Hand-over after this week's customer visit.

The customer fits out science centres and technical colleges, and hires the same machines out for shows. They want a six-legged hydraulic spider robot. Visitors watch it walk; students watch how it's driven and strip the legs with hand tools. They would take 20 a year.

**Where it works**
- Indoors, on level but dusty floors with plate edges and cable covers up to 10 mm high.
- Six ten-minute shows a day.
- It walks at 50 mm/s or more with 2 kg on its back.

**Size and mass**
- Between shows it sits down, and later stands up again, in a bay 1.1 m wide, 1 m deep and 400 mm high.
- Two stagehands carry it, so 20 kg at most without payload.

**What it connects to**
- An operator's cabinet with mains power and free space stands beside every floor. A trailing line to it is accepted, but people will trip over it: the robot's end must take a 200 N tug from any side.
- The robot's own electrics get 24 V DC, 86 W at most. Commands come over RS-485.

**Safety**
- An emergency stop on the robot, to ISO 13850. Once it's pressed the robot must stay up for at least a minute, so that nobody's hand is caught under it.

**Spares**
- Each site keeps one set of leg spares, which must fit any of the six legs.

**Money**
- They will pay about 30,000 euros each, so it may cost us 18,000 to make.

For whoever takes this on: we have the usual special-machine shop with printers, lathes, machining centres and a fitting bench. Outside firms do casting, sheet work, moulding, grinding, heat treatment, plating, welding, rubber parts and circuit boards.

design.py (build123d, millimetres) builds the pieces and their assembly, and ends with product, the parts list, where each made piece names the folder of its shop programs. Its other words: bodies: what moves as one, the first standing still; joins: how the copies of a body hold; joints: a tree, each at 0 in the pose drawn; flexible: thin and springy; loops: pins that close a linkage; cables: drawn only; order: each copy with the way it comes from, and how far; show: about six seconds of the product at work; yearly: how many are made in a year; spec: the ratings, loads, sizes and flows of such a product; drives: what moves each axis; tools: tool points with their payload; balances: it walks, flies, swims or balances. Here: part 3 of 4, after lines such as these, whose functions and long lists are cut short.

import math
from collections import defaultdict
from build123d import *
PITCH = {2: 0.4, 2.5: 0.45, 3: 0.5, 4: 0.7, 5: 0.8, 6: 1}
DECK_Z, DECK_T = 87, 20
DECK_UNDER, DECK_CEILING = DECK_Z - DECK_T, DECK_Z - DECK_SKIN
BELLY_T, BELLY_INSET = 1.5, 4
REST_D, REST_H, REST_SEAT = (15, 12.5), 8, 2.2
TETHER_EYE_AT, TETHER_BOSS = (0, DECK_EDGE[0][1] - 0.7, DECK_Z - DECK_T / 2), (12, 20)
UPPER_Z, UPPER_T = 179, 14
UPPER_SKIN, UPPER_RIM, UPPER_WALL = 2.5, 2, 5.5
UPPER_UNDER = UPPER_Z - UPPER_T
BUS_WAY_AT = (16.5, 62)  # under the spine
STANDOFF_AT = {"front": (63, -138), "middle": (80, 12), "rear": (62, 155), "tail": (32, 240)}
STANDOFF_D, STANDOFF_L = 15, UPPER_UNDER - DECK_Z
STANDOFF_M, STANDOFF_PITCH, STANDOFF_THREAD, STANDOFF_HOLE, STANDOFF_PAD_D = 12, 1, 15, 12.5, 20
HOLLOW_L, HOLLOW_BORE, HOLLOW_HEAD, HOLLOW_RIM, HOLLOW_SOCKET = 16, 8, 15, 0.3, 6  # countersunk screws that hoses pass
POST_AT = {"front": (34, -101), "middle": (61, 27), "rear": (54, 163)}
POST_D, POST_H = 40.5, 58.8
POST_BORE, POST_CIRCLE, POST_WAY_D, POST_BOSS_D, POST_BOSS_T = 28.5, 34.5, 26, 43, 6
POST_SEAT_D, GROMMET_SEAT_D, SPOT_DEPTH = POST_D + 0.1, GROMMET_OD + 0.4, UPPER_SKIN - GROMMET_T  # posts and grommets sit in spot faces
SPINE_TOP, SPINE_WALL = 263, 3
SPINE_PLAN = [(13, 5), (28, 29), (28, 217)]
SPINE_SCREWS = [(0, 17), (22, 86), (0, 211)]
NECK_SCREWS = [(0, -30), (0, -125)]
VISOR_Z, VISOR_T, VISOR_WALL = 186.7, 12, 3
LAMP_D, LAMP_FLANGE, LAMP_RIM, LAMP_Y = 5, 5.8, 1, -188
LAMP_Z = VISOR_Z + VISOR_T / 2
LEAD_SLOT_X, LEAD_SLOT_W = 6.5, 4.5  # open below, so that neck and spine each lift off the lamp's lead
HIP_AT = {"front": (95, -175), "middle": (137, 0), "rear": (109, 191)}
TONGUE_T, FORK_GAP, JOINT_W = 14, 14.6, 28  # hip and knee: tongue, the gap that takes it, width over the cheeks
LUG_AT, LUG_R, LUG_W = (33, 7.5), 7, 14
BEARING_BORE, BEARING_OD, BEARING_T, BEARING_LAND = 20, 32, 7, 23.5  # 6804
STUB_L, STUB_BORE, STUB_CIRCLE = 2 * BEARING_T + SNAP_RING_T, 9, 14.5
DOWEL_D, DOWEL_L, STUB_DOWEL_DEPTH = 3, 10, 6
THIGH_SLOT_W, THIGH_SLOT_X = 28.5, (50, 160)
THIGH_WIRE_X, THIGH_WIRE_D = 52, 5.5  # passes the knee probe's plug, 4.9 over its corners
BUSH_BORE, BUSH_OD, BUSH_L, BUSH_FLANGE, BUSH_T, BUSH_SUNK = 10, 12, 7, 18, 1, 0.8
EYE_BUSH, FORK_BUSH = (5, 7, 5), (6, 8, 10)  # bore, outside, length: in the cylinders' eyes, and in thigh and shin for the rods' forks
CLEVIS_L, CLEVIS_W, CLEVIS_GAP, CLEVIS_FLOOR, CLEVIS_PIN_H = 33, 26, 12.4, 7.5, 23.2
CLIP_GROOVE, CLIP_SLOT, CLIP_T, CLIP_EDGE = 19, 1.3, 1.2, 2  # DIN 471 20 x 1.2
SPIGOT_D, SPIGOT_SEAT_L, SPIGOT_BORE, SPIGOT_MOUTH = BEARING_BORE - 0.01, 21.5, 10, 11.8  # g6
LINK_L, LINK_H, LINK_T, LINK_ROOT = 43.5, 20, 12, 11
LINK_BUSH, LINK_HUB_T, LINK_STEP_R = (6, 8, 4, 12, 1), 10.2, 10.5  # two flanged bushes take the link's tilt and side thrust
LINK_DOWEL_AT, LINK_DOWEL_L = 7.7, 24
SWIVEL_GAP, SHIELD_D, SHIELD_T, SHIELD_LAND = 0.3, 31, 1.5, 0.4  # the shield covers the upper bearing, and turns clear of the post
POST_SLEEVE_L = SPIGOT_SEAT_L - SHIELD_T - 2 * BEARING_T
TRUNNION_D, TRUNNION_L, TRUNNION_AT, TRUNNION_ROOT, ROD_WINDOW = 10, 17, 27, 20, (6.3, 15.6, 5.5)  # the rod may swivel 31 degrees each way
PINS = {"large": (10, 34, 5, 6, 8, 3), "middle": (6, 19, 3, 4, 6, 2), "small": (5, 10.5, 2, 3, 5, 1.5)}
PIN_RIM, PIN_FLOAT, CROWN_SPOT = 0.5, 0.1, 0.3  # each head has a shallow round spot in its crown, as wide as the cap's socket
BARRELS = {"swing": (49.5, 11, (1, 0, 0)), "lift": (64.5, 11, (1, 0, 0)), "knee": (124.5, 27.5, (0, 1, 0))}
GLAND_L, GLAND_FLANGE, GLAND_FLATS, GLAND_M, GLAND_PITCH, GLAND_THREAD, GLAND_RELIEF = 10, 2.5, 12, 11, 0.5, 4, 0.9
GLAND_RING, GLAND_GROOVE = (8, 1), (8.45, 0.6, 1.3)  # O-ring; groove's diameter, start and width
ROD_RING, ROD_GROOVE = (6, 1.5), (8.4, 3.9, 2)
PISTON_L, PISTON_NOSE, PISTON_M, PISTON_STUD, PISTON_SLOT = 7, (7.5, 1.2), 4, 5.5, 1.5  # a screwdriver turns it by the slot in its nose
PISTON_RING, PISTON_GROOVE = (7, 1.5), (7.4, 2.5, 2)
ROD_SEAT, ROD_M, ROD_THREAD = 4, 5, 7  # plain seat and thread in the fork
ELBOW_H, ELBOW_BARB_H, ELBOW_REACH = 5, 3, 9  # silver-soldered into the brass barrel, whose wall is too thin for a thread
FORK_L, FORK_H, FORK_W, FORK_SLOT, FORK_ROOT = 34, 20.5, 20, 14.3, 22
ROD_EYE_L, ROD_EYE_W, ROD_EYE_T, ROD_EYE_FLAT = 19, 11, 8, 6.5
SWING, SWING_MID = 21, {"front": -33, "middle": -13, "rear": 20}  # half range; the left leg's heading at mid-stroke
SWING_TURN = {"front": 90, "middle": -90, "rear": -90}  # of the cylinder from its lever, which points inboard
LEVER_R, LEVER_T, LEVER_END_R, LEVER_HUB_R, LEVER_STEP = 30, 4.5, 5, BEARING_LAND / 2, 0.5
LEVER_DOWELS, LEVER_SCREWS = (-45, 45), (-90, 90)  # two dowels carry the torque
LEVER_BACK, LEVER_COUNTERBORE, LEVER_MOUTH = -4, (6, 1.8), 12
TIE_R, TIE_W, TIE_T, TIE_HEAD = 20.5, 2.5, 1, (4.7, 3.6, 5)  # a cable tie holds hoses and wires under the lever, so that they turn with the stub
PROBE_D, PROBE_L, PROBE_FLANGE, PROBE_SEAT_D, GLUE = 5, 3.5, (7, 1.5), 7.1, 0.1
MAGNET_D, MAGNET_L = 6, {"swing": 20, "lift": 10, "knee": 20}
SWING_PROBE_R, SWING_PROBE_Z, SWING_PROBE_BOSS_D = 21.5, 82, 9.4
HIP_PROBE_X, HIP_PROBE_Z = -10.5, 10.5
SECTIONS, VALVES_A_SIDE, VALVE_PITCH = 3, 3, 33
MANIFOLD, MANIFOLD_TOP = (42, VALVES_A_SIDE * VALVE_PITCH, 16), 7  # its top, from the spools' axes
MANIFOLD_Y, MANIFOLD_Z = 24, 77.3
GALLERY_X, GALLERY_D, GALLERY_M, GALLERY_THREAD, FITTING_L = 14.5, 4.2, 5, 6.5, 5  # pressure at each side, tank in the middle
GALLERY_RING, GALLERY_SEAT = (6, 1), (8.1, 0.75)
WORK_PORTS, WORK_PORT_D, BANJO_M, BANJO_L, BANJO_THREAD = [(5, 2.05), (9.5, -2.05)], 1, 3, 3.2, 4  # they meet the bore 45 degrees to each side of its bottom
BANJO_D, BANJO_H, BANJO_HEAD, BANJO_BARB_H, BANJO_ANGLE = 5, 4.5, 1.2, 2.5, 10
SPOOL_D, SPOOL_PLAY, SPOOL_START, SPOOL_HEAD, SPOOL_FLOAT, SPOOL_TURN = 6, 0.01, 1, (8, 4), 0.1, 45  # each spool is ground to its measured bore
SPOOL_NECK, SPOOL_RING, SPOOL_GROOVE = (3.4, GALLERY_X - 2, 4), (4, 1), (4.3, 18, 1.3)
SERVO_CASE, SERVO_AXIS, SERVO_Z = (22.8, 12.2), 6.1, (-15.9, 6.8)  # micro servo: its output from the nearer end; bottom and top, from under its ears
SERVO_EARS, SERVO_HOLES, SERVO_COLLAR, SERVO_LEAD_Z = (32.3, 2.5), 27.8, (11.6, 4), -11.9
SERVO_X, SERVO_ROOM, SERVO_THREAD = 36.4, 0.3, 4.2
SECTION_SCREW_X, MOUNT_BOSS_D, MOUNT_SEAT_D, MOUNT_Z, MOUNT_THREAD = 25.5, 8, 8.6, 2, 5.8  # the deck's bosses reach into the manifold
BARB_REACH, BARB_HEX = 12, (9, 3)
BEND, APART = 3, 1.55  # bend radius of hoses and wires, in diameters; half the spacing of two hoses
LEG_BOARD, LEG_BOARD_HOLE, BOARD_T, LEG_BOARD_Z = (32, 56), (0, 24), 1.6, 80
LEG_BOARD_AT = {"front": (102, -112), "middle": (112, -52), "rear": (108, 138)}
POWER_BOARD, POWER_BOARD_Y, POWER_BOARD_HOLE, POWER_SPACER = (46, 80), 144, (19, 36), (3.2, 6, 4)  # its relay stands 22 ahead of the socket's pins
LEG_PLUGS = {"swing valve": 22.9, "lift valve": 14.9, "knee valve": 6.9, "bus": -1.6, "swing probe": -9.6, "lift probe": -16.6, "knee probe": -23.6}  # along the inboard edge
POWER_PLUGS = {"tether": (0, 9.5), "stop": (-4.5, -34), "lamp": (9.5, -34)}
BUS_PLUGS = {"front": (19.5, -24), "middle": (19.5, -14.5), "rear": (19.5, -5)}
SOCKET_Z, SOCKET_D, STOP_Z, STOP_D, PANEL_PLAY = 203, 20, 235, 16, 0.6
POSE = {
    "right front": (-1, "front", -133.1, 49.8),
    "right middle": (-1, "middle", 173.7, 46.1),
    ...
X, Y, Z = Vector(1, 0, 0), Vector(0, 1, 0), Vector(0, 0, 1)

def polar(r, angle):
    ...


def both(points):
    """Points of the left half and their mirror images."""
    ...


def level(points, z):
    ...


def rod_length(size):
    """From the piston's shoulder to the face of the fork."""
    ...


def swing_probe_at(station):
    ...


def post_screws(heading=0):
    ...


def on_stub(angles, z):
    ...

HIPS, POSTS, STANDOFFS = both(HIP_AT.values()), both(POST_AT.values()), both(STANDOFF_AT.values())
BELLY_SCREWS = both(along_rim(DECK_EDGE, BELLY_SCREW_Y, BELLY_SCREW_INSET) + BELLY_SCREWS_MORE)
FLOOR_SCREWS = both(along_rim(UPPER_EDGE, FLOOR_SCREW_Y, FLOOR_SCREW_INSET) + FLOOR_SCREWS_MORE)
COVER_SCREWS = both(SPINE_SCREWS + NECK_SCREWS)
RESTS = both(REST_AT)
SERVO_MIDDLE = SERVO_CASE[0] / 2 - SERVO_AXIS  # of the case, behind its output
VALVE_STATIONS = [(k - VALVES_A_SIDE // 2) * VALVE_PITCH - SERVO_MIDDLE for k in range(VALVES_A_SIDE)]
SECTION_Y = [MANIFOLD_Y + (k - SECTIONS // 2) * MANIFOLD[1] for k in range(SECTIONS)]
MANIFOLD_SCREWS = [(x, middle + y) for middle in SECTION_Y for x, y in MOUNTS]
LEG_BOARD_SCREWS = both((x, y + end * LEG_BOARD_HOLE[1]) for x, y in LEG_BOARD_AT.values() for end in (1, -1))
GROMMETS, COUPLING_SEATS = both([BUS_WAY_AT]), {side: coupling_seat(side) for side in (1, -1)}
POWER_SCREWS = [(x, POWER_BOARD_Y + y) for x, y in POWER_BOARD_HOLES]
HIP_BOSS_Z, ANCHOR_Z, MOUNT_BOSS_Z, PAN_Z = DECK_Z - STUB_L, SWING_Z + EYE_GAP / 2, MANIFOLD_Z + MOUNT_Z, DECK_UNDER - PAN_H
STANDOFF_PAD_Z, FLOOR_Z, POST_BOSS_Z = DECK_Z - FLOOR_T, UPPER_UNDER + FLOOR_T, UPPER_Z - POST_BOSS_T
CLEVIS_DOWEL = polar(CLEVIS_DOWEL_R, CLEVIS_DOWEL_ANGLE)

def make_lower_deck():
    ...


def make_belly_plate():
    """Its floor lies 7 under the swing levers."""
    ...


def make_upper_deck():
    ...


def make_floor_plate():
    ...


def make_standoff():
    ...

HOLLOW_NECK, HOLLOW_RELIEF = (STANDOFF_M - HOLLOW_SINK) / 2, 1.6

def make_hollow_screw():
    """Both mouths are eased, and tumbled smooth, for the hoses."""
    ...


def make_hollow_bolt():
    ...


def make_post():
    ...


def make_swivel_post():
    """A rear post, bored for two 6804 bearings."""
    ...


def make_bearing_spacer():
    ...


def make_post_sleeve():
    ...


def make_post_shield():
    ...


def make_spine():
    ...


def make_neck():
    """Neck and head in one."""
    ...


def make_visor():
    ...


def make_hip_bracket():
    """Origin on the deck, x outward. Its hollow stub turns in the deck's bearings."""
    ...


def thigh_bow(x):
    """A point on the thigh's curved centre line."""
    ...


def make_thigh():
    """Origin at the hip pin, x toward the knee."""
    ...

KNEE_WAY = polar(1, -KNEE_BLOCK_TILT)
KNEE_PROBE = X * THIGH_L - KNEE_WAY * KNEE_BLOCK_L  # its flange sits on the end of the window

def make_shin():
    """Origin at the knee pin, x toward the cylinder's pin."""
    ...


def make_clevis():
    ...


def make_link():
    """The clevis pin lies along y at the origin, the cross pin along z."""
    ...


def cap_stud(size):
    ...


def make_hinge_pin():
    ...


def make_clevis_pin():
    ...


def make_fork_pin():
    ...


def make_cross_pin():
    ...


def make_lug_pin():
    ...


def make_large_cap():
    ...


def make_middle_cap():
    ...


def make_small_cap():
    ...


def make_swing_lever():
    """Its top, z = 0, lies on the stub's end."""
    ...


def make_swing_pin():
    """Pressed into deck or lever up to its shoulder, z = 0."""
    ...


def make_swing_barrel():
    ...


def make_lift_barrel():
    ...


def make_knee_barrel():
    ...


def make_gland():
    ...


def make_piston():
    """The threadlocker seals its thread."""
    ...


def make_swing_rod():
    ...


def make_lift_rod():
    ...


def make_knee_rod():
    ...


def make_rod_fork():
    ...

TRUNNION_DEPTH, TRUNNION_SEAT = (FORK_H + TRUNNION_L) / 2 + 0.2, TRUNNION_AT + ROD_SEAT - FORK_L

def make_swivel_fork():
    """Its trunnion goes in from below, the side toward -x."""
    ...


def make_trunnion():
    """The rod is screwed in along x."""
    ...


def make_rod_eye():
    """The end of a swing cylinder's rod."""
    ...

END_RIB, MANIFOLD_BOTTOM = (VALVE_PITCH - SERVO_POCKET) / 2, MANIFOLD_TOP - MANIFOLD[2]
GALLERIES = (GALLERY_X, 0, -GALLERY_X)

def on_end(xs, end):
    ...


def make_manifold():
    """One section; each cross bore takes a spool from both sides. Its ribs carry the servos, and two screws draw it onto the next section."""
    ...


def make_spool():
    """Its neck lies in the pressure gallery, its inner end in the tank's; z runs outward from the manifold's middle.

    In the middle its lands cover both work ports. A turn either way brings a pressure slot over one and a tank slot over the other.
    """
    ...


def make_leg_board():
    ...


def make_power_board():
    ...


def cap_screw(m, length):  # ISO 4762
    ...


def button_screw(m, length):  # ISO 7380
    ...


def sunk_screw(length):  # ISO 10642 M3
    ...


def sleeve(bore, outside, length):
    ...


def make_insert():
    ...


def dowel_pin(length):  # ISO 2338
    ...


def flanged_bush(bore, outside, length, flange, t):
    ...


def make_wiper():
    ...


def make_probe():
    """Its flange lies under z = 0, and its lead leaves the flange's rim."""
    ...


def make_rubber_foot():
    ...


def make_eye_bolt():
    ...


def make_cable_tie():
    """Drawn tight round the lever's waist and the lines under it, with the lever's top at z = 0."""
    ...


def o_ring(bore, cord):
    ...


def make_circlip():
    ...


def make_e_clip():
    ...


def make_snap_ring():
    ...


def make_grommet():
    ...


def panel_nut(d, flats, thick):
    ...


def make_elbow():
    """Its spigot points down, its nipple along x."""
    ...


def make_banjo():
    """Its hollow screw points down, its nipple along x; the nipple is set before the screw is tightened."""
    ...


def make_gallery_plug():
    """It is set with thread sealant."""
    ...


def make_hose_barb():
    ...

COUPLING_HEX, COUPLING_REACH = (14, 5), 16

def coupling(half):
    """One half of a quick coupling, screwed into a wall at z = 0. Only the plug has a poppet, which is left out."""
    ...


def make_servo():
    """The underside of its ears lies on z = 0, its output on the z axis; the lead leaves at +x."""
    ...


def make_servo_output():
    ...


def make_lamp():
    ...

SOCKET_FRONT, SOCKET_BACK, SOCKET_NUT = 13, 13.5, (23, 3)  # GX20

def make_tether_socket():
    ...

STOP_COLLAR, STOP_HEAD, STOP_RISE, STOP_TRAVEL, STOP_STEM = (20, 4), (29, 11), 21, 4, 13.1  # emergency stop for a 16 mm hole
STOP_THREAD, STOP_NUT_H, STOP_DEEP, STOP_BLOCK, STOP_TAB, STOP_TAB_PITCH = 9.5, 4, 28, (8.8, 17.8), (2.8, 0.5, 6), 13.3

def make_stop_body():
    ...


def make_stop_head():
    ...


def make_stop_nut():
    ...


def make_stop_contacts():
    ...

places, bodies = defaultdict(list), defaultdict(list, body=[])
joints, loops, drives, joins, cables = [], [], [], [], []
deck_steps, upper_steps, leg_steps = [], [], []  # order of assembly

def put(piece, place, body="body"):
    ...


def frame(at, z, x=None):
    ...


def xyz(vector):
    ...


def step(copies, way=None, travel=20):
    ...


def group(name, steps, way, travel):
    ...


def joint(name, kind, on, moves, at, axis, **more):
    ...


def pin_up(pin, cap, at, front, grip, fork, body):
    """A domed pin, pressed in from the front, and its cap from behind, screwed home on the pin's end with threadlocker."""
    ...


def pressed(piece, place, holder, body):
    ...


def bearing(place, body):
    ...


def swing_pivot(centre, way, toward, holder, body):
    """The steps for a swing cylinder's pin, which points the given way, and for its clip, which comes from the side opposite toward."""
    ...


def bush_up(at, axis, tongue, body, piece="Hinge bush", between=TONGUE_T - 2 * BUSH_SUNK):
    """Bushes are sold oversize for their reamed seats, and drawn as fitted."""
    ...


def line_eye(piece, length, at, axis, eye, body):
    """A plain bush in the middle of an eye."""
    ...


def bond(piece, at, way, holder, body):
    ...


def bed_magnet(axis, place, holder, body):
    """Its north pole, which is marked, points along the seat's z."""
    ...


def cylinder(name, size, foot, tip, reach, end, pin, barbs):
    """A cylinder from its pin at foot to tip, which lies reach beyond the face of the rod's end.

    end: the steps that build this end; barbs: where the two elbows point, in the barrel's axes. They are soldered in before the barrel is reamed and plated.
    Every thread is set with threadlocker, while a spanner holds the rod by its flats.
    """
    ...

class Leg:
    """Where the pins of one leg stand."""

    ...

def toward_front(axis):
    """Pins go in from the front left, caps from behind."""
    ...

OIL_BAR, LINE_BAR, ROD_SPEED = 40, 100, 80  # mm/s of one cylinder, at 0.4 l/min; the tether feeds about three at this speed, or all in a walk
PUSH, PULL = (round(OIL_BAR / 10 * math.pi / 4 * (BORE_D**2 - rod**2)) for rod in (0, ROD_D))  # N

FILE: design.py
def build_leg(leg):
    name, axis, front = leg.name, leg.axis, leg.front
    hip_body, thigh_body, shin_body, fork_body = (f"{name} {part}" for part in ("bracket", "thigh", "shin", "lift fork"))
    clevis_body, link_body = (name + " clevis",) * 2 if leg.upright else ("body", name + " link")

    # Swing: the upper bearing is pressed onto the stub, and the lower slides on it. Both slide into the deck; snap ring and lever hold them endways
    bracket = put("Hip bracket", leg.bracket, hip_body)
    snap_ring = put("Snap ring", Pos(leg.base - Z * STUB_L / 2))
    joins.append([snap_ring, "Lower deck-1", "snap"])
    deck_steps.append(step(snap_ring, Z, 15))
    upper, lower = (bearing(Pos(leg.base - Z * depth), hip_body) for depth in (BEARING_T, STUB_L))
    joins.append([upper[1], bracket, "press"])
    probe_at = leg.on_side(*swing_probe_at(leg.station), SWING_PROBE_Z)
    deck_steps.append(step(bond("Angle probe", probe_at, Z, "Lower deck-1", "body"), -Z, 22))
    deck_steps.extend(group(hip_body, [
        step(bracket), step([pressed("Lever dowel", leg.lever * Pos(at), bracket, hip_body) for at in on_stub(LEVER_DOWELS, STUB_DOWEL_DEPTH - DOWEL_L)], -Z, 8),
        bed_magnet("swing", leg.bracket, bracket, hip_body),
        step(bond("Angle probe", leg.base + leg.out * HIP_PROBE_X + Z * (HIP_PROBE_Z + PROBE_FLANGE[1]), Z, bracket, hip_body), Z, 60),
        step(upper, -Z, 25), step(put("Bearing spacer", Pos(leg.base - Z * (STUB_L - BEARING_T)), hip_body), -Z, 20)], Z, 25))
    deck_steps.append(step(lower, -Z, 25))

    # Lever and cylinder under the deck; the lever's screws are set with threadlocker
    swing_way = (leg.crank - leg.anchor).normalized()
    up = Z if Z.cross(swing_way).dot(leg.out) < 0 else -Z  # the ports look inboard
    eye = put("Rod eye", frame(leg.crank, swing_way, up.cross(swing_way)), name + " swing rod")
    end = [step(eye), line_eye("Eye bush", EYE_BUSH[2], leg.crank, Z, eye, name + " swing rod")]
    leg.swing = cylinder(name + " swing", "swing", leg.anchor, leg.crank, ROD_EYE_L, end, up, [Vector(0, y * up.Z, z) for y, z in ELBOW_WAYS["swing"]])
    lever = put("Swing lever", leg.lever, hip_body)
    crank_pin, crank_clip = swing_pivot(leg.crank, Z, -swing_way, lever, hip_body)
    anchor_pin, anchor_clip = swing_pivot(leg.anchor, -Z, swing_way, "Lower deck-1", "body")
    screws = [put("Lever screw", leg.lever * frame(at, -Z), hip_body) for at in on_stub(LEVER_SCREWS, LEVER_COUNTERBORE[1] - LEVER_T)]
    drive = [*leg.swing["steps"], *group(name + " lever", [step(lever), crank_pin], -Z, 15), crank_clip]
    deck_steps.extend([anchor_pin, *group(name + " swing drive", drive, -Z, 25), step(screws, -Z, 14), anchor_clip])
    tie = put("Cable tie", leg.lever * Pos(TIE_R, 0) * Rot(Z=90 + leg.side * SWING_TURN[leg.station]), hip_body)  # its head lies away from the cylinder
    joins.append([tie, lever, "tie"])
    leg_steps.append({"put": [tie], "in_place": "tied"})

    # Post and clevis
    post_at = frame(leg.on_side(*POST_AT[leg.station], UPPER_Z), Z, leg.post_way)
    post = put("Swivel post" if leg.upright else "Post", post_at)
    if leg.upright:
        seat = post_at * Pos(Z=POST_H - SPIGOT_SEAT_L)
        lower, upper = bearing(seat, clevis_body), bearing(seat * Pos(Z=BEARING_T + POST_SLEEVE_L), clevis_body)
        joins.extend([outer, post, "press"] for outer, _ in (lower, upper))
        steps = [step(lower, Z, 25), step(put("Post sleeve", seat * Pos(Z=BEARING_T)), Z, 20), step(upper, Z, 12),
                 step(put("Post shield", post_at * Pos(Z=POST_H - SHIELD_T), clevis_body), Z, 5)]
    else:
        steps = [step(pressed("Clevis dowel", post_at * Pos(CLEVIS_DOWEL + Z * (POST_H - DOWEL_L / 2)), post, "body"), Z, 10)]
    clevis, clip = put("Clevis", leg.clevis, clevis_body), put("Circlip", leg.clevis * Pos(Z=-SPIGOT_SEAT_L - CLIP_SLOT), clevis_body)
    joins.append([clip, clevis, "snap"])
    upper_steps.extend(group(name + " post", [step(post), *steps, step(clevis, Z, 30), step(clip, -Z, 50)], Z, 15))
    upper_steps.append(step([put("Post screw", post_at * frame(at - Z * POST_BOSS_T, -Z)) for at in post_screws()], -Z, 20))

    # Thigh, knee cylinder, shin
    thigh, shin = put("Thigh", leg.thigh, thigh_body), put("Shin", leg.shin, shin_body)
    knee_way = ((leg.thigh * Pos(KNEE_WAY)).position - leg.hip).normalized()
    probe = bond("Angle probe", (leg.thigh * Pos(KNEE_PROBE)).position, knee_way, thigh, thigh_body)
    leg_steps.extend(group(thigh_body, [step(thigh), *bush_up(leg.hip, axis, thigh, thigh_body), line_eye("Fork bush", FORK_BUSH[2], leg.thigh_pin, axis, thigh, thigh_body),
                                        bed_magnet("lift", leg.thigh, thigh, thigh_body), {"put": [probe], "path": [xyz(-knee_way * 8), xyz(axis * 25)]}], leg.slope(50), 70))
    leg_steps.extend(pin_up("Hinge pin", "Large cap", leg.hip, front, JOINT_W, bracket, hip_body))
    bend_way = (leg.shin_pin - leg.lug).normalized()
    fork = put("Rod fork", frame(leg.shin_pin, bend_way, bend_way.cross(front)), name + " knee rod")
    leg.bend = cylinder(name + " knee", "knee", leg.lug, leg.shin_pin, FORK_L, [step(fork)], -front, [Vector(-x * leg.side, 0, z) for x, z in ELBOW_WAYS["knee"]])
    leg_steps.extend(group(name + " knee cylinder", leg.bend["steps"], leg.bend["way"], 20))
    leg_steps.extend(pin_up("Lug pin", "Small cap", leg.lug, front, LUG_W, bracket, hip_body))
    leg_steps.extend(group(shin_body, [step(shin), *bush_up(leg.knee, axis, shin, shin_body), line_eye("Fork bush", FORK_BUSH[2], leg.shin_pin, axis, shin, shin_body),
                                       bed_magnet("knee", leg.shin, shin, shin_body)], leg.bend["way"], 80))
    leg_steps.extend(pin_up("Hinge pin", "Large cap", leg.knee, front, JOINT_W, thigh, thigh_body))
    leg_steps.extend(pin_up("Fork pin", "Middle cap", leg.shin_pin, front, FORK_W, fork, name + " knee rod"))

    # Lift cylinder with its link; the ports look to the rear, or down where the link stands upright
    lift_way = (leg.trunnion - leg.cross).normalized()
    pin = leg.cross_axis if leg.cross_axis.cross(lift_way).dot(-Z if leg.upright else -front) > 0 else -leg.cross_axis
    leg.below = math.copysign(1, pin.dot(-front if leg.upright else -Z))
    barbs = [Vector(0, y * leg.below, z) for y, z in ELBOW_WAYS["upright" if leg.upright else "lift"]]
    up = axis.cross(leg.fork_way)
    fork, link = put("Swivel fork", frame(leg.thigh_pin, leg.fork_way, up), fork_body), put("Link", leg.link, link_body)
    end = [step(fork), step(put("Trunnion", frame(leg.trunnion, up, lift_way), name + " lift rod"), -up, 22)]
    leg.lift = cylinder(name + " lift", "lift", leg.cross, leg.trunnion, FORK_L - TRUNNION_AT, end, pin, barbs)
    cross_pin = pin_up("Cross pin", "Small cap", leg.cross, toward_front(leg.cross_axis), LINK_H, link, link_body)
    bushed = group(name + " bushed link", [step(link), *bush_up(leg.post, leg.link_axis, link, link_body, "Link bush", LINK_HUB_T)], -lift_way, 25)
    leg_steps.extend(group(name + " lift cylinder", [*leg.lift["steps"], *bushed, *cross_pin], Z, 50))
    head_side = leg.link_axis * math.copysign(1, leg.link_axis.X * leg.side) if leg.upright else toward_front(leg.link_axis)
    if leg.upright:
        dowel_at = frame(leg.post + Z * LINK_DOWEL_AT - head_side * LINK_DOWEL_L / 2, head_side)
        leg_steps.append(step(pressed("Link dowel", dowel_at, link, link_body), head_side, CLEVIS_W + 2))
    leg_steps.extend(pin_up("Clevis pin", "Middle cap", leg.post, head_side, CLEVIS_W, clevis, clevis_body))
    leg_steps.extend(pin_up("Fork pin", "Middle cap", leg.thigh_pin, front, FORK_W, fork, fork_body))

    # Axes. Swing, lift and knee follow their cylinders.
    ranges = leg.ranges()
    joint(name + " swing", "hinge", "body", hip_body, leg.base, Z, range=ranges["swing"])
    joint(name + " lift", "hinge", hip_body, thigh_body, leg.hip, axis, range=ranges["lift"])
    joint(name + " knee", "hinge", thigh_body, shin_body, leg.knee, axis, range=ranges["knee"])
    if leg.upright:
        joint(name + " clevis swivel", "hinge", "body", clevis_body, leg.post, Z)
    else:
        joint(name + " link pin", "hinge", clevis_body, link_body, leg.post, leg.link_axis)
    for part, ram, on, foot, pin, works, tip, tip_pin in (
            ("swing", leg.swing, "body", leg.anchor, Z, hip_body, leg.crank, Z),
            ("lift", leg.lift, link_body, leg.cross, leg.cross_axis, thigh_body, leg.thigh_pin, axis),
            ("knee", leg.bend, hip_body, leg.lug, axis, shin_body, leg.shin_pin, axis)):
        part = f"{name} {part}"
        joint(part + " eye", "hinge", on, part + " barrel", foot, pin)
        joint(part + " cylinder", "turn-slide" if ram is leg.lift else "slide", part + " barrel", part + " rod", foot, ram["way"], range=ram["range"])
        cheeks = (FORK_SLOT / 2, -FORK_SLOT / 2) if ram is leg.lift else (0,)  # the lift's fork is free to roll with its rod, so both cheeks count
        if ram is leg.lift:
            joint(name + " trunnion", "hinge", part + " rod", fork_body, leg.trunnion, up)
        loops.extend({"between": [fork_body if ram is leg.lift else part + " rod", works], "at": xyz(tip + tip_pin * cheek), "axis": xyz(tip_pin)} for cheek in cheeks)
        # It pulls with "rated" and pushes with "peak", both for any time; its brake is the oil that the centred spool traps, which creeps by 0.1 mm/s
        drives.append({"joint": part + " cylinder" + (".slide" if ram is leg.lift else ""), "by": ram["by"],
                       "rated": PULL, "peak": PUSH, "speed": ROD_SPEED, "brake": True})


ELBOW_WAYS = {"swing": ((-1, 2), (-1, 2)), "lift": ((4, -3), (1, -2)), "upright": ((1, 0), (2, -1)), "knee": ((2, -3), (0, -1))}  # across and along the barrel
VALVES = [("front", "swing"), ("front", "knee"), ("front", "lift"), ("middle", "lift"), ("middle", "knee"), ("middle", "swing"),
          ("rear", "lift"), ("rear", "knee"), ("rear", "swing")]  # of one side, from front to rear
VALVE_Y = dict(zip(VALVES, [middle + y for middle in SECTION_Y for y in VALVE_STATIONS]))


def build_valve(leg, axis):
    """The steps for a spool, its servo and its two banjos."""
    name, out, y = f"{leg.name} {axis} valve", leg.side * X, VALVE_Y[leg.station, axis]
    spool_at, servo_at = frame((0, y, MANIFOLD_Z), out, Z), frame(leg.on_side(SERVO_X, y, MANIFOLD_Z), -out, -Y)
    spool, seal = put("Spool", spool_at, name), put("Spool seal", spool_at * Pos(Z=SPOOL_GROOVE[1] + SPOOL_GROOVE[2] / 2), name)
    servo = [put("Servo", servo_at), put("Servo output", frame(servo_at.position, -out, Z), name)]
    screws = [put("Servo screw", servo_at * frame((end * SERVO_HOLES / 2 - SERVO_MIDDLE, 0, 0), -Z)) for end in (1, -1)]
    banjos = [frame(leg.on_side(x, y + dy, MANIFOLD_Z + MANIFOLD_BOTTOM), -Z, leg.on_side(*polar(1, BANJO_ANGLE))) for x, dy in WORK_PORTS]
    leg.valves[axis] = {"servo": servo_at, "banjos": banjos}
    joint(name, "hinge", "body", name, spool_at.position, out, range=[-SPOOL_TURN, SPOOL_TURN])
    drives.append({"joint": name, "by": servo, "rated": 0.06, "peak": 0.18, "speed": 600})  # seal and oil ask 0.03 N m
    return [*group(name + " spool", [step(spool), step(seal, -out, 22)], out, 36), step(servo, out, 20), step(screws, out, 22),
            *(step(put("Banjo", at), -Z, 8) for at in banjos)]


LEGS = [Leg(name, *pose) for name, pose in POSE.items()]

# ---- Valve bank. A hose at the front joins the two pressure galleries.
valve_steps = []
for k, middle in enumerate(SECTION_Y):
    at = Pos(0, middle, MANIFOLD_Z)
    seals = [put("Gallery seal", at * frame(Vector(end) + Y * GALLERY_SEAT[1] / 2, Y)) for end in on_end(GALLERIES, -1)]
    block = [step(put("Manifold", at)), step(seals, -Y, 5)]
    valve_steps.extend(group(f"section {k + 1}", block, Y, 15) if k else block)
    if k:
        screws = [put("Section screw", at * frame(Vector(end) - Y * END_RIB, -Y)) for end in on_end((SECTION_SCREW_X, -SECTION_SCREW_X), -1)]
        valve_steps.append({"put": screws, "path": [xyz(-Y * 10.5), xyz(-Z * 20)]})
gallery_ends = {(x, end): frame((x, MANIFOLD_Y + end * SECTIONS * MANIFOLD[1] / 2, MANIFOLD_Z), end * Y, Z) for x in GALLERIES for end in (1, -1)}
for end, plugged in ((1, -GALLERY_X), (-1, 0)):
    valve_steps.append(step([put("Gallery plug" if x == plugged else "Hose barb", gallery_ends[x, end]) for x in GALLERIES], end * Y, 12))
for leg in LEGS:
    for axis in BARRELS:
        valve_steps.extend(build_valve(leg, axis))

# ---- Lower deck with tether eye, couplings and leg boards
deck_steps.append(step(put("Lower deck", Pos())))
deck_steps.append(step(put("Tether eye", frame(TETHER_EYE_AT, Y, Z)), Y, 20))
for side, half in ((1, "Pressure coupling"), (-1, "Return coupling")):  # a plug and a socket, so that the tether's hoses can't be swapped
    deck_steps.append(step(put(half, Location(COUPLING_SEATS[side])), COUPLING_SEATS[side].z_dir, 20))
board_at = {(side, station): frame((side * x, y, LEG_BOARD_Z), -Z, -side * X) for station, (x, y) in LEG_BOARD_AT.items() for side in (1, -1)}
deck_steps.append(step([put("Leg board", at) for at in board_at.values()], -Z, 20))
deck_steps.append(step([put("Board screw", frame(at, -Z)) for at in level(LEG_BOARD_SCREWS, LEG_BOARD_Z - BOARD_T)], -Z, 20))

# ---- Upper deck with the power board
upper_steps.append(step(put("Upper deck", Pos())))
grommets = [put("Grommet", Pos(at)) for at in level(GROMMETS, UPPER_Z - SPOT_DEPTH)]
joins.extend([grommet, "Upper deck-1", "snap"] for grommet in grommets)
upper_steps.append(step(grommets, Z, 10))
POWER_AT = Pos(0, POWER_BOARD_Y, UPPER_Z + POWER_SPACER[2])
upper_steps.append(step([put("Board spacer", Pos(at)) for at in level(POWER_SCREWS, UPPER_Z)], Z, 10))
upper_steps.append(step(put("Power board", POWER_AT), Z, 10))
upper_steps.append(step([put("Mounting screw", Pos(at)) for at in level(POWER_SCREWS, POWER_AT.position.Z + BOARD_T)], Z, 15))

for leg in LEGS:
    build_leg(leg)

# ---- Spine with tether socket and stop button; neck with lamp and visor
REAR_WALL = SPINE_PLAN[-1][1]
SOCKET_AT, STOP_AT = frame((0, REAR_WALL - SPINE_WALL, SOCKET_Z), Y, -X), frame((0, REAR_WALL, STOP_Z), Y, X)
LAMP_AT = frame((0, LAMP_Y, LAMP_Z), -Y, X)
cover_steps = {}
for cover, points in (("Spine", both(SPINE_SCREWS)), ("Neck", NECK_SCREWS)):
    shell, inserts = put(cover, Pos()), [put("Insert", frame(at, -Z)) for at in level(points, UPPER_Z)]
    joins.extend([insert, shell, "press"] for insert in inserts)  # knurled, and melted in with a hot tip
    cover_steps[cover] = [step(shell), step(inserts, -Z, 20)]
cover_steps["Spine"] += [
    {"put": [put("Tether socket", SOCKET_AT)], "path": [xyz(-Y * 30), xyz(-Z * 50)]}, step(put("Socket nut", SOCKET_AT * Pos(Z=SPINE_WALL)), Y, 15),
    step([put("Stop button", STOP_AT), put("Stop button head", STOP_AT, "stop button head")], Y, 15),
    {"put": [put("Stop button nut", STOP_AT * Pos(Z=-SPINE_WALL))], "path": [xyz(-Y * 25), xyz(-Z * 80)]},
    {"put": [put("Stop button contacts", STOP_AT)], "path": [xyz(-Y * 15), xyz(-Z * 80)]}]
cover_steps["Neck"] += [{"put": [bond("Lamp", LAMP_AT.position, -Y, "Neck-1", "body")], "path": [xyz(Y * 52), xyz(-Z * 30)]}, step(put("Visor", Pos(Z=VISOR_Z)), -Y, 60)]
joins.append(["Visor-1", "Neck-1", "glue"])
joint("stop button", "slide", "body", "stop button head", STOP_AT.position, -Y, range=[0, STOP_TRAVEL])
for cover, steps in cover_steps.items():
    upper_steps.extend(group(cover.lower(), steps, Z, 90))

# ---- Floor plate and standoffs join the two decks. The upper screws are tightened while empty. Hoses and cables are then laid in the open
# upper deck and fed down the standoffs before the floor plate closes it; the bolts are slipped over them and turned by their heads.
floor_steps = [step(put("Floor plate", Pos(Z=UPPER_UNDER))), step([put("Standoff", Pos(at)) for at in level(STANDOFFS, DECK_Z)], -Z, 10),
               step([put("Hollow screw", Pos(at)) for at in level(STANDOFFS, FLOOR_Z)], Z, 20)]
upper_steps.extend(group("floor", floor_steps, -Z, 15))
upper_steps.append(step([put("Floor screw", frame(at, -Z)) for at in level(FLOOR_SCREWS, UPPER_UNDER)]
                        + [put("Cover screw", frame(at, -Z)) for at in level(COVER_SCREWS, UPPER_UNDER)], -Z, 25))
order = [*deck_steps, *group("upper body", upper_steps, Z, 100),
         step([put("Hollow bolt", frame(at, -Z)) for at in level(STANDOFFS, STANDOFF_PAD_Z)], -Z, 36), *group("valve bank", valve_steps, -Z, 25),
         step([put("Manifold screw", frame(at, -Z)) for at in level(MANIFOLD_SCREWS, MANIFOLD_Z + MANIFOLD_BOTTOM)], -Z, 20), *leg_steps,
         step(put("Belly plate", Pos()), -Z, 10),
         step([put("Belly screw", frame(at, -Z)) for at in level(BELLY_SCREWS, DECK_UNDER - BELLY_T)], -Z, 12),
         step([put("Rubber foot", Pos(at)) for at in level(RESTS, PAN_Z)], -Z, 10),
         step([put("Foot screw", frame(at, -Z)) for at in level(RESTS, PAN_Z - REST_SEAT)], -Z, 25)]


# ================================================================ Hoses and wires
# Each hose is held by its nipple's sleeve, which unscrews for service. Each cable ends in a plug, which isn't drawn
HOSE, MAIN_HOSE = (3, "#d0d0d0 plastic"), (4, "black rubber")  # polyamide, for 100 bar
WIRE, LEAD_WIRE, BUS, POWER_CABLE = (1.5, "black rubber"), (1.2, "black rubber"), (2.5, "blue plastic"), (5, "red plastic")
LOW, WIRE_Z, PLENUM_LOW, PLENUM_HIGH = MANIFOLD_Z + MANIFOLD_BOTTOM - BANJO_BARB_H, 74.4, FLOOR_Z + 2.4, UPPER_Z - UPPER_SKIN - 1.6

# The corners by which each pair of hoses runs through the belly pan. The knee's end in a bow, which takes up the swing.
VALVE_LANES = {
    ("front", "swing"): [(32.3, -109), (32, -135), (26, -162)],
    ("front", "knee"): [(38.5, -75), (39, -143)],
    ("front", "lift"): [(50, -40), (50, -90), (58, -112)],
    ("middle", "lift"): [(59, -5), (59, -88), (67, -112)],
    ("middle", "knee"): [(34, 23), (54, -1), (77, 11)],
    ("middle", "swing"): [(36, 57), (66, 43)],
    ("rear", "lift"): [(58, 93), (60, 128)],
    ("rear", "knee"): [(42, 124), (44, 168)],
    ("rear", "swing"): [(32, 155), (34, 192)],
}
LIFT_RISER = {"front": ("front", -APART), "middle": ("front", APART), "rear": ("rear", 0)}  # standoff, and place in its bore
UNDER_POST, BESIDE_HOSES = FLOOR_Z + 1.6, 3.7
PLENUM_LANES = {"front": [(54, -127, PLENUM_HIGH), (47, -117, UNDER_POST)], "middle": [(66, -120, PLENUM_HIGH), (66, -60, UNDER_POST)]}


def run(kind, *stretches):
    """A hose or wire by its corners; each stretch is a body and the corners that it carries."""
    d, finish = kind
    corners = [(body, Vector(at)) for body, *points in stretches for at in points]
    ways = [(b - a).normalized() for (_, a), (_, b) in zip(corners, corners[1:])]
    through = [(*corners[0], ways[0])]
    for (body, at), before, after in zip(corners[1:], ways, ways[1:]):
        half = math.radians(before.get_angle(after)) / 2
        reach = BEND * d * math.tan(half)
        crown = [(body, at + (after - before).normalized() * BEND * d * (1 / math.cos(half) - 1), (before + after).normalized())] if half > 0.4 else []
        through += [(body, at - before * reach, before), *crown, (body, at + after * reach, after)] if reach > 0.2 else [(body, at, after)]
    through.append((*corners[-1], ways[-1]))
    cables.append({"d": d, "finish": finish, "through": [[body, [round(v, 2) for v in at], [round(v, 3) for v in way]] for body, at, way in through]})


def on(place, *points):
    return [(place * Pos(*point)).position for point in points]


def at_z(point, z):
    return Vector(point.X, point.Y, z)


def into(port, lead):
    """The last corner before an elbow, and the tip of its barb."""
    return on(port, (ELBOW_REACH + lead, 0, ELBOW_BARB_H), (ELBOW_REACH, 0, ELBOW_BARB_H))


def from_valve(leg, axis, k, onward=()):
    """The start of a hose: from the inner banjo (k = 1), on the left of its lane, or from the outer one (k = -1)."""
    tip, = on(leg.valves[axis]["banjos"][k < 0], (ELBOW_REACH, 0, BANJO_BARB_H))
    corners = [*map(Vector, VALVE_LANES[leg.station, axis])]
    lane = [Vector(0, VALVE_Y[leg.station, axis]), *corners, *(leg.on_side(at.X, at.Y, 0) for at in onward)]
    lefts = [Z.cross(b - a).normalized() for a, b in zip(lane, lane[1:])]
    mitres = [(a + b) / (1 + a.dot(b)) for a, b in zip(lefts, lefts[1:] + lefts[-1:])]
    return [tip, *(leg.on_side(*(at + mitre * k * APART + Z * LOW)) for at, mitre in zip(corners, mitres))]


def to_board(leg, plug, z=MANIFOLD_Z):
    """The last corner before a leg board's plug, and the plug."""
    return on(board_at[leg.side, leg.station], (LEG_BOARD[0] / 2 + 10, LEG_PLUGS[plug], LEG_BOARD_Z - z), (LEG_BOARD[0] / 2 - 1, LEG_PLUGS[plug], BOARD_T + 1.4))


def swing_hoses(leg):
    for k, port, lead in zip((1, -1) if SWING_TURN[leg.station] < 0 else (-1, 1), leg.swing["ports"], (6, 8.5)):
        run(HOSE, ("body", *from_valve(leg, "swing", k)), (leg.name + " swing barrel", *into(port, lead)))


def lift_hoses(leg):
    """Up a standoff, through the upper deck and the post, out under the link."""
    standoff, across = LIFT_RISER[leg.station]
    foot, barrel, ports = leg.on_side(*STANDOFF_AT[standoff], LOW), leg.lift["at"], leg.lift["ports"]
    upright = leg.upright
    clevis = leg.clevis * Rot(Z=180 if upright and Plane(leg.clevis).x_dir.dot(leg.front) > 0 else 0)
    rear = math.copysign(1, Plane(clevis).y_dir.dot(leg.out if upright else -leg.front))
    for k, port in zip((1, -1), ports):
        y = k * rear * APART
        pair = leg.on_side(APART, APART, 0) * k * 0.7
        turn, leave = on(clevis, (-1, y, CLEVIS_FLOOR + 3.4), (CLEVIS_L / 2 + (10 if upright else 4), y, CLEVIS_FLOOR + 3.4))
        *start, last = from_valve(leg, "lift", k)
        stack = Z * APART * (1 - k if upright else 1 + k)  # the hose that rises first lies on top
        if upright:
            riser = foot + leg.on_side(-1.2, 1.2, 0) + pair + stack
            body = [riser, at_z(riser, UPPER_Z), at_z(leg.post, UPPER_Z + 22) + pair]
            end = [(leg.name + " lift barrel", *into(port, 15))]
        else:
            riser = foot + leg.on_side(across, k * APART, 0) + stack
            body = [riser, at_z(riser, PLENUM_HIGH), *(leg.on_side(*at) + pair for at in PLENUM_LANES[leg.station]), at_z(leg.post, UNDER_POST) + pair]
            under = on(barrel, (9, leg.below * 15.5, -2)) if k > 0 else on(barrel, (3, leg.below * 15.5, 4), (9.1, leg.below * 8.5, 24))
            end = [(leg.name + " lift barrel", *under, *into(port, 4))]
        run(HOSE, ("body", *start, last + stack, *body), (leg.name + " clevis" if upright else "body", turn, leave), *end)


def under_lever_line(leg, y, d):
    """From beyond the lever's end, through its cable tie, to the corner under the stub."""
    z = -STUB_L - LEVER_T - d / 2 - 0.05
    return on(leg.bracket, (-LEVER_R - 2 * LEVER_END_R, y, z), (-TIE_R + 3, y, z), (0, y, z - 1.45))


def knee_hoses(leg):
    """Up the bracket's stub, over its lug and along the back of the barrel. Both bends turn with the bracket, so nothing twists or rubs in the stub."""
    back = leg.side
    for k, port in zip((1, -1), leg.bend["ports"]):
        y = k * back * APART
        along = [] if k > 0 else on(leg.bend["at"], (-back * 9.2, 2, 12), (-back * 7.4, 6, 40), (0, 9.7, 60))
        run(HOSE, ("body", *from_valve(leg, "knee", k, under_lever_line(leg, 0, HOSE[0])[:1])),
            (leg.name + " bracket", *under_lever_line(leg, y, HOSE[0]), *on(leg.bracket, (0, y, 12.2), (16, y, 13), (27, y + back * (k > 0), 20))),
            (leg.name + " knee barrel", *along, *into(port, 6)))


def leg_wires(leg):
    for k, (axis, valve) in enumerate(leg.valves.items()):
        run(LEAD_WIRE, ("body", *on(valve["servo"], (SERVO_AXIS, 0, SERVO_LEAD_Z), (SERVO_AXIS + 5, 0, SERVO_LEAD_Z), (SERVO_AXIS + 5, 0, SERVO_Z[0] - 5)),
                        *to_board(leg, axis + " valve", MANIFOLD_Z + 1.3 * k)))
    heading, turn = SWING_MID[leg.station] + 180, SWING_TURN[leg.station]
    inboard = lambda r, aside, z: leg.on_side(*(Vector(HIP_AT[leg.station]) + polar(r, heading) + polar(aside, heading - turn) + Z * z))  # aside: toward the leg's board
    z = SWING_PROBE_Z - PROBE_FLANGE[1] / 2
    run(LEAD_WIRE, ("body", inboard(SWING_PROBE_R, PROBE_FLANGE[0] / 2, z), inboard(SWING_PROBE_R, 11, z), inboard(42, 21, z), *to_board(leg, "swing probe", WIRE_Z + 2.6)))

    def down(k, plug):
        line, high = under_lever_line(leg, k * leg.side * BESIDE_HOSES, LEAD_WIRE[0]), WIRE_Z + 1.3 * (k * turn < 0)
        return [(leg.name + " bracket", *line[::-1], at_z(line[0], high)), ("body", *to_board(leg, plug, high))]

    z, y = HIP_PROBE_Z + PROBE_FLANGE[1] / 2, leg.side * BESIDE_HOSES
    run(LEAD_WIRE, (leg.name + " bracket", *on(leg.bracket, (HIP_PROBE_X + PROBE_FLANGE[0] / 2, 0, z), (-5, 0, z), (0, y, z))), *down(1, "lift probe"))
    flange, across = KNEE_PROBE - KNEE_WAY * PROBE_FLANGE[1] / 2, KNEE_WAY.cross(Z)
    wall = [Vector(thigh_bow(x)) - Y * (THIGH_SLOT_W / 2 - 1.4) for x in (158, 135, 110, 80)]
    run(LEAD_WIRE, (leg.name + " thigh", *on(leg.thigh, *[xyz(p) for p in (flange + across * PROBE_FLANGE[0] / 2, flange + across * 7, *wall)],
                                             (THIGH_WIRE_X, -2, 0), (THIGH_WIRE_X, -25, 0))),
        (leg.name + " bracket", *on(leg.bracket, (27, -leg.side * 4.5, 24), (15, -leg.side * 4.4, 12.5), (0, -y, 12))), *down(-1, "knee probe"))


def bus_cable(leg):
    """From the power board through a grommet, the upper deck and the middle standoff."""
    k = 1 - list(HIP_AT).index(leg.station)
    plug_x, plug_y = BUS_PLUGS[leg.station]
    slot, (x, y) = Vector(BUS_WAY_AT) + polar(2.6 * k, 27), STANDOFF_AT["middle"]
    x, y, over, lane, turn = x - k * 2.6, y, 230 - 3 * k, 31 + k * 2.6, -22 + k * 2.6
    corners = [(plug_x, POWER_BOARD_Y + plug_y, POWER_TOP), (plug_x, POWER_BOARD_Y + plug_y, over), (slot.X, slot.Y, over), (slot.X, slot.Y, PLENUM_LOW), (lane, 33, PLENUM_LOW),
               (lane, turn, PLENUM_HIGH), (x, turn, PLENUM_HIGH), (x, y, PLENUM_HIGH), (x, y, BUS_Z)]
    run(BUS, ("body", *[leg.on_side(*at) for at in corners], *to_board(leg, "bus", BUS_Z)))


BUS_Z, POWER_TOP = 71, UPPER_Z + POWER_SPACER[2] + BOARD_T
for leg in LEGS:
    for route in (swing_hoses, lift_hoses, knee_hoses, leg_wires, bus_cable):
        route(leg)

# Pressure and return, from the couplings in the tail to the valve bank, and the bow between its two pressure galleries
barb = lambda x, end: on(gallery_ends[x, end], (0, 0, BARB_REACH + 13), (0, 0, BARB_REACH))
for side, x in ((1, GALLERY_X), (-1, 0)):
    run(MAIN_HOSE, ("body", *on(Location(COUPLING_SEATS[side]), (0, 0, -COUPLING_REACH), (0, 0, -COUPLING_REACH - 25)), *barb(x, 1)))
run(MAIN_HOSE, ("body", *barb(GALLERY_X, -1)[::-1], *barb(-GALLERY_X, -1)))

# Tether socket, stop button and lamp to the power board. The leads lie in loops, so that each cover lifts right off before they are unplugged
plug = {name: Vector(x, POWER_BOARD_Y + y, POWER_TOP) for name, (x, y) in POWER_PLUGS.items()}
LOOP_Y, LOOP_Z, LOOP_X = 80, 214, 15.2
socket_back, = on(SOCKET_AT, (0, 0, -SOCKET_BACK))
run(POWER_CABLE, ("body", socket_back, socket_back - Y * 14, (LOOP_X - 2, 160, LOOP_Z + 6), (LOOP_X - 2, 115, LOOP_Z + 6), (LOOP_X, LOOP_Y, LOOP_Z + 6), (-LOOP_X, LOOP_Y, LOOP_Z),
                  (-LOOP_X, 108, LOOP_Z), (0, 130, LOOP_Z), at_z(plug["tether"], LOOP_Z), plug["tether"]))
for pole, (block, k) in enumerate(((-1, 1), (-1, -1), (1, -1), (1, 1))):
    tab, = on(STOP_AT, (block * STOP_BLOCK[0] / 2, k * STOP_TAB_PITCH / 2, -STOP_DEEP - STOP_TAB[2]))
    pin = plug["stop"] + X * 3.96 * (pole - 1.5)
    run(WIRE, ("body", tab, (pin.X, LOOP_Y - 15, tab.Z), (pin.X, LOOP_Y - 15, LOOP_Z - 10), at_z(pin, LOOP_Z - 10), pin))
for k in (1, -1):
    pin, x = plug["lamp"] + X * k, LEAD_SLOT_X + k
    run(WIRE, ("body", pin, at_z(pin, LOOP_Z - 14), (x, 40, LOOP_Z - 14), (x, 22, LAMP_Z), (x, -10, LAMP_Z), (k, -50, 238), (k, -100, LAMP_Z), (k, LAMP_Y + 4, LAMP_Z)))


# The standing feet run back together on straight, parallel tracks, so that none slips
STRIDE, STEP_H, STEP_OUT, PAW_H, PAW_OUT = 80, 30, 25, 95, 100  # a foot in the air also moves outward
TRACKS = {"front": (242, -98), "middle": (283, -30), "rear": (236, 50)}  # the middle of each track, from its hip: there the lift cylinders stand near mid-stroke
TRIPODS = [LEGS[0::2], LEGS[1::2]]

def strokes(legs, ahead, foot_lift=0, out=0):
    """What the cylinders do to set these feet ahead (1), midway (0) or behind (-1)."""
    move = {}
    for leg in legs:
        track = Vector(TRACKS[leg.station]) - Y * ahead * STRIDE / 2
        x, y, _ = track + track.normalized() * out
        for axis, span in leg.reaching(x, y, foot_lift).spans.items():
            move[f"{leg.name} {axis} cylinder" + (".slide" if axis == "lift" else "")] = round(span - leg.spans[axis], 2)
    return move


def half_step(flying, standing):
    return [{"move": strokes(flying, ahead, lift * STEP_H, lift * STEP_OUT) | strokes(standing, -ahead), "seconds": 0.3, "steady": True}
            for ahead, lift in ((-0.5, 0.7), (0, 1), (0.5, 0.7), (1, 0))]


def pawing(leg, ahead):
    return [{"move": strokes([leg], 0.5, PAW_H, PAW_OUT), "seconds": 0.9}, {"move": strokes([leg], ahead), "seconds": 0.9}]


show = [{"move": strokes(TRIPODS[0], 0, STEP_H, STEP_OUT), "seconds": 0.4}, {"move": strokes(TRIPODS[0], 1), "seconds": 0.35},
        {"move": strokes(TRIPODS[1], 0, STEP_H, STEP_OUT), "seconds": 0.4}, {"move": strokes(TRIPODS[1], -1), "seconds": 0.35},
        *half_step(*TRIPODS[::-1]), *half_step(*TRIPODS), *pawing(TRIPODS[1][1], 0)]

if __name__ == "__main__":
    def copies(shape, piece):
        return [place * shape for place in places[piece]]

    assembly = Compound(children=[
        *copies(make_lower_deck(), "Lower deck"),  # Lower deck
        *copies(make_belly_plate(), "Belly plate"),  # Belly plate
        *copies(make_upper_deck(), "Upper deck"),  # Upper deck
        *copies(make_floor_plate(), "Floor plate"),  # Floor plate
        *copies(make_standoff(), "Standoff"),  # Standoff
        *copies(make_hollow_screw(), "Hollow screw"),  # Hollow screw
        *copies(make_hollow_bolt(), "Hollow bolt"),  # Hollow bolt
        *copies(make_post(), "Post"),  # Post
        *copies(make_swivel_post(), "Swivel post"),  # Swivel post
        *copies(make_post_sleeve(), "Post sleeve"),  # Post sleeve
        *copies(make_post_shield(), "Post shield"),  # Post shield
        *copies(make_bearing_spacer(), "Bearing spacer"),  # Bearing spacer
        *copies(make_spine(), "Spine"),  # Spine
        *copies(make_neck(), "Neck"),  # Neck
        *copies(make_visor(), "Visor"),  # Visor
        *copies(make_hip_bracket(), "Hip bracket"),  # Hip bracket
        *copies(make_swing_lever(), "Swing lever"),  # Swing lever
        *copies(make_swing_pin(), "Swing pin"),  # Swing pin
        *copies(make_thigh(), "Thigh"),  # Thigh
        *copies(make_shin(), "Shin"),  # Shin
        *copies(make_clevis(), "Clevis"),  # Clevis
        *copies(make_link(), "Link"),  # Link
        *copies(make_hinge_pin(), "Hinge pin"),  # Hinge pin
        *copies(make_clevis_pin(), "Clevis pin"),  # Clevis pin
        *copies(make_fork_pin(), "Fork pin"),  # Fork pin
        *copies(make_cross_pin(), "Cross pin"),  # Cross pin
        *copies(make_lug_pin(), "Lug pin"),  # Lug pin
        *copies(make_large_cap(), "Large cap"),  # Large cap
        *copies(make_middle_cap(), "Middle cap"),  # Middle cap
        *copies(make_small_cap(), "Small cap"),  # Small cap
        *copies(make_swing_barrel(), "Swing barrel"),  # Swing barrel
        *copies(make_lift_barrel(), "Lift barrel"),  # Lift barrel
        *copies(make_knee_barrel(), "Knee barrel"),  # Knee barrel
        *copies(make_gland(), "Gland"),  # Gland
        *copies(make_piston(), "Piston"),  # Piston
        *copies(make_swing_rod(), "Swing rod"),  # Swing rod
        *copies(make_lift_rod(), "Lift rod"),  # Lift rod
        *copies(make_knee_rod(), "Knee rod"),  # Knee rod
        *copies(make_rod_fork(), "Rod fork"),  # Rod fork
        *copies(make_swivel_fork(), "Swivel fork"),  # Swivel fork
        *copies(make_trunnion(), "Trunnion"),  # Trunnion
        *copies(make_rod_eye(), "Rod eye"),  # Rod eye
        *copies(make_manifold(), "Manifold"),  # Manifold
        *copies(make_spool(), "Spool"),  # Spool
        *copies(make_leg_board(), "Leg board"),  # Leg board
        *copies(make_power_board(), "Power board"),  # Power board
        *copies(sleeve(BEARING_LAND + 0.4, BEARING_OD, BEARING_T), "Bearing outer ring"),  # Bearing outer ring
        *copies(sleeve(BEARING_BORE, BEARING_LAND + 0.3, BEARING_T), "Bearing inner ring"),  # Bearing inner ring
        *copies(flanged_bush(BUSH_BORE, BUSH_OD, BUSH_L, BUSH_FLANGE, BUSH_T), "Hinge bush"),  # Hinge bush
        *copies(flanged_bush(*LINK_BUSH), "Link bush"),  # Link bush
        *copies(sleeve(*FORK_BUSH), "Fork bush"),  # Fork bush
        *copies(sleeve(*EYE_BUSH), "Eye bush"),  # Eye bush
        *copies(make_snap_ring(), "Snap ring"),  # Snap ring
        *copies(make_circlip(), "Circlip"),  # Circlip
        *copies(o_ring(*PISTON_RING), "Piston seal"),  # Piston seal
        *copies(o_ring(*GLAND_RING), "Gland seal"),  # Gland seal
        *copies(o_ring(*ROD_RING), "Rod seal"),  # Rod seal
        *copies(make_wiper(), "Wiper"),  # Wiper
        *copies(o_ring(*SPOOL_RING), "Spool seal"),  # Spool seal
        *copies(o_ring(*GALLERY_RING), "Gallery seal"),  # Gallery seal
        *copies(make_elbow(), "Elbow"),  # Elbow
        *copies(make_banjo(), "Banjo"),  # Banjo
        *copies(make_hose_barb(), "Hose barb"),  # Hose barb
        *copies(coupling("plug"), "Pressure coupling"),  # Pressure coupling
        *copies(coupling("socket"), "Return coupling"),  # Return coupling
        *copies(make_grommet(), "Grommet"),  # Grommet
        *copies(make_gallery_plug(), "Gallery plug"),  # Gallery plug
        *copies(make_servo(), "Servo"),  # Servo
        *copies(make_servo_output(), "Servo output"),  # Servo output
        *copies(make_probe(), "Angle probe"),  # Angle probe
        *copies(sleeve(0, MAGNET_D, MAGNET_L["lift"]), "Magnet"),  # Magnet
        *copies(sleeve(0, MAGNET_D, MAGNET_L["knee"]), "Long magnet"),  # Long magnet
        *copies(make_cable_tie(), "Cable tie"),  # Cable tie
        *copies(make_rubber_foot(), "Rubber foot"),  # Rubber foot
        *copies(make_eye_bolt(), "Tether eye"),  # Tether eye
        *copies(make_lamp(), "Lamp"),  # Lamp
        *copies(make_tether_socket(), "Tether socket"),  # Tether socket
        *copies(panel_nut(SOCKET_D, *SOCKET_NUT), "Socket nut"),  # Socket nut
        *copies(make_stop_body(), "Stop button"),  # Stop button
        *copies(make_stop_head(), "Stop button head"),  # Stop button head
        *copies(make_stop_nut(), "Stop button nut"),  # Stop button nut
        *copies(make_stop_contacts(), "Stop button contacts"),  # Stop button contacts
        *copies(sleeve(*POWER_SPACER), "Board spacer"),  # Board spacer
        *copies(make_e_clip(), "E-clip"),  # E-clip
        *copies(dowel_pin(DOWEL_L), "Lever dowel"),  # Lever dowel
        *copies(dowel_pin(DOWEL_L), "Clevis dowel"),  # Clevis dowel
        *copies(dowel_pin(LINK_DOWEL_L), "Link dowel"),  # Link dowel
        *copies(make_insert(), "Insert"),  # Insert
        *copies(button_screw(3, 8), "Lever screw"),  # Lever screw
        *copies(sunk_screw(10), "Post screw"),  # Post screw
        *copies(sunk_screw(8), "Floor screw"),  # Floor screw
        *copies(sunk_screw(20), "Cover screw"),  # Cover screw
        *copies(cap_screw(2, 6), "Servo screw"),  # Servo screw
        *copies(button_screw(3, 10), "Section screw"),  # Section screw
        *copies(button_screw(3, 16), "Manifold screw"),  # Manifold screw
        *copies(cap_screw(3, 16), "Foot screw"),  # Foot screw
        *copies(cap_screw(3, 10), "Mounting screw"),  # Mounting screw
        *copies(button_screw(2.5, 5), "Board screw"),  # Board screw
        *copies(button_screw(3, 8), "Belly screw"),  # Belly screw
    ])


def thread(d, start, end, pitch=None, male=False, at=(0, 0)):
    return {"male": male, "d": d, "pitch": pitch or PITCH[d], "from": [*at, start], "to": [*at, end]}


def pin_thread(size, grip):
    m, length = PINS[size][3:5]
    return thread(m, -grip - PIN_FLOAT, length + 1.5 * PITCH[m] - grip - PIN_FLOAT)


def cap_thread(size):
    m, length = PINS[size][3:5]
    return thread(m, -length, cap_stud(size)[2][1], male=True)


def barrel_thread(size):
    end = BARRELS[size][0] - GLAND_FLANGE
    return thread(GLAND_M, end - GLAND_THREAD, end, GLAND_PITCH)


def rod_threads(size):
    end = rod_length(size) + ROD_SEAT
    return thread(PISTON_M, -PISTON_STUD, -1.3, male=True), thread(ROD_M, end + 1.3, end + ROD_THREAD, male=True)


def made(folder, material, finish, *threads):
    return {"folder": folder, "material": material, "finish": finish, **({"threads": list(threads)} if threads else {})}


def bought(name, material, finish, grams, *threads):
    return {"bought": name, "material": material, "finish": finish, "grams": grams, **({"threads": list(threads)} if threads else {})}


def oil_way(gallery, port, bar):
    """From a gallery's rear nipple through the left rear swing valve to one of its banjos."""
    valve, banjo = "left rear swing valve", LEGS[-1].valves["swing"]["banjos"][port]
    return {"of": "oil", "bar": bar, "in": xyz(*on(gallery_ends[gallery, 1], (0, 0, BARB_REACH - 1))), "out": xyz(*on(banjo, (ELBOW_REACH - 1, 0, BANJO_BARB_H))),
            "open": {valve: SPOOL_TURN}, "shut": {valve: 0}, "bore": 0.9}


SATIN = "#dcdcdc satin nickel"
ROD_COAT = "brass"
GREY, DARK, BLACK = "#4a4a4a anodised aluminium", "#383838 anodised aluminium", "#0c0c0c anodised aluminium"
YELLOW, SILVER, PALE, GREY_PLASTIC = "#a6a008 anodised aluminium", "#b4b4b4 anodised aluminium", "#dcdcdc anodised aluminium", "#4a4a4a plastic"
STOP = "emergency stop button 16 mm, 29 mm head, twist release, 2 NC"
SERVO, SOCKET = "hobby servo micro 13 g, metal gears, 0.18 N m", "GX20 panel socket with nut, 8 poles, 5 A"

product = {
    "name": "Six-legged hydraulic spider robot",
    "yearly": 20,
    "pieces": {
        "Lower deck": made("lower_deck", "aluminium 6061-T6", GREY),
        "Belly plate": made("belly_plate", "aluminium 6061-T6", GREY),
        "Upper deck": made("upper_deck", "aluminium 6061-T6", GREY),
        "Floor plate": made("floor_plate", "aluminium 5052-H32", GREY),
        "Standoff": made("standoff", "aluminium 6061-T6", GREY, thread(STANDOFF_M, 0, STANDOFF_THREAD, STANDOFF_PITCH), thread(STANDOFF_M, STANDOFF_L - STANDOFF_THREAD, STANDOFF_L, STANDOFF_PITCH)),
        "Hollow screw": made("hollow_screw", "brass C360", "brass", thread(STANDOFF_M, -HOLLOW_L, HOLLOW_NECK - HOLLOW_RELIEF, STANDOFF_PITCH, True)),
        "Hollow bolt": made("hollow_bolt", "brass C360", "brass", thread(STANDOFF_M, -HOLLOW_L, -HOLLOW_RELIEF, STANDOFF_PITCH, True)),
        "Post": made("post", "aluminium 6061-T6", GREY),
        "Swivel post": made("swivel_post", "aluminium 6061-T6", GREY),
        "Post sleeve": made("post_sleeve", "aluminium 6061-T6", "aluminium"),
        "Post shield": made("post_shield", "aluminium 6061-T6", GREY),
        "Bearing spacer": made("bearing_spacer", "brass C360", "brass"),
        "Spine": made("spine", "ASA", GREY_PLASTIC),
        "Neck": made("neck", "ASA", GREY_PLASTIC),
        "Visor": made("visor", "acrylic", "#c80a0a plastic"),
        "Hip bracket": made("hip_bracket", "aluminium 6061-T6", BLACK),
        "Swing lever": made("swing_lever", "aluminium 7075-T6", "aluminium"),
        "Swing pin": made("swing_pin", "alloy steel 42CrMo4", "blackened steel"),
        "Thigh": made("thigh", "aluminium 6061-T6", DARK),
        "Shin": made("shin", "aluminium 6061-T6", DARK),
        "Clevis": made("clevis", "aluminium 6061-T6", YELLOW),
        "Link": made("link", "aluminium 6061-T6", SILVER),
        "Hinge pin": made("hinge_pin", "brass C360", "brass", pin_thread("large", JOINT_W)),
        "Clevis pin": made("clevis_pin", "alloy steel 42CrMo4", "brass", pin_thread("middle", CLEVIS_W)),
        "Fork pin": made("fork_pin", "brass C360", "brass", pin_thread("middle", FORK_W)),
        "Cross pin": made("cross_pin", "brass C360", "brass", pin_thread("small", LINK_H)),
        "Lug pin": made("lug_pin", "brass C360", "brass", pin_thread("small", LUG_W)),
        "Large cap": made("large_cap", "brass C360", "brass", cap_thread("large")),
        "Middle cap": made("middle_cap", "brass C360", "brass", cap_thread("middle")),
        "Small cap": made("small_cap", "brass C360", "brass", cap_thread("small")),
        "Swing barrel": made("swing_barrel", "brass C360", SATIN, barrel_thread("swing")),
        "Lift barrel": made("lift_barrel", "brass C360", SATIN, barrel_thread("lift")),
        "Knee barrel": made("knee_barrel", "brass C360", SATIN, barrel_thread("knee")),
        "Gland": made("gland", "brass C360", SATIN, thread(GLAND_M, GLAND_L - GLAND_FLANGE - GLAND_THREAD + 0.3, GLAND_L - GLAND_FLANGE - GLAND_RELIEF, GLAND_PITCH, True)),
        "Piston": made("piston", "brass C360", "brass", thread(PISTON_M, 0, PISTON_L)),
        "Swing rod": made("swing_rod", "alloy steel 42CrMo4", ROD_COAT, *rod_threads("swing")),
        "Lift rod": made("lift_rod", "alloy steel 42CrMo4", ROD_COAT, *rod_threads("lift")),
        "Knee rod": made("knee_rod", "alloy steel 42CrMo4", ROD_COAT, *rod_threads("knee")),
        "Rod fork": made("rod_fork", "aluminium 6061-T6", PALE, thread(ROD_M, ROD_SEAT - FORK_L, -FORK_ROOT)),
        "Swivel fork": made("swivel_fork", "aluminium 6061-T6", PALE),
        "Trunnion": made("trunnion", "brass C360", "brass", {"male": False, "d": ROD_M, "pitch": PITCH[ROD_M], "from": [TRUNNION_SEAT, 0, 0], "to": [TRUNNION_D / 2, 0, 0]}),
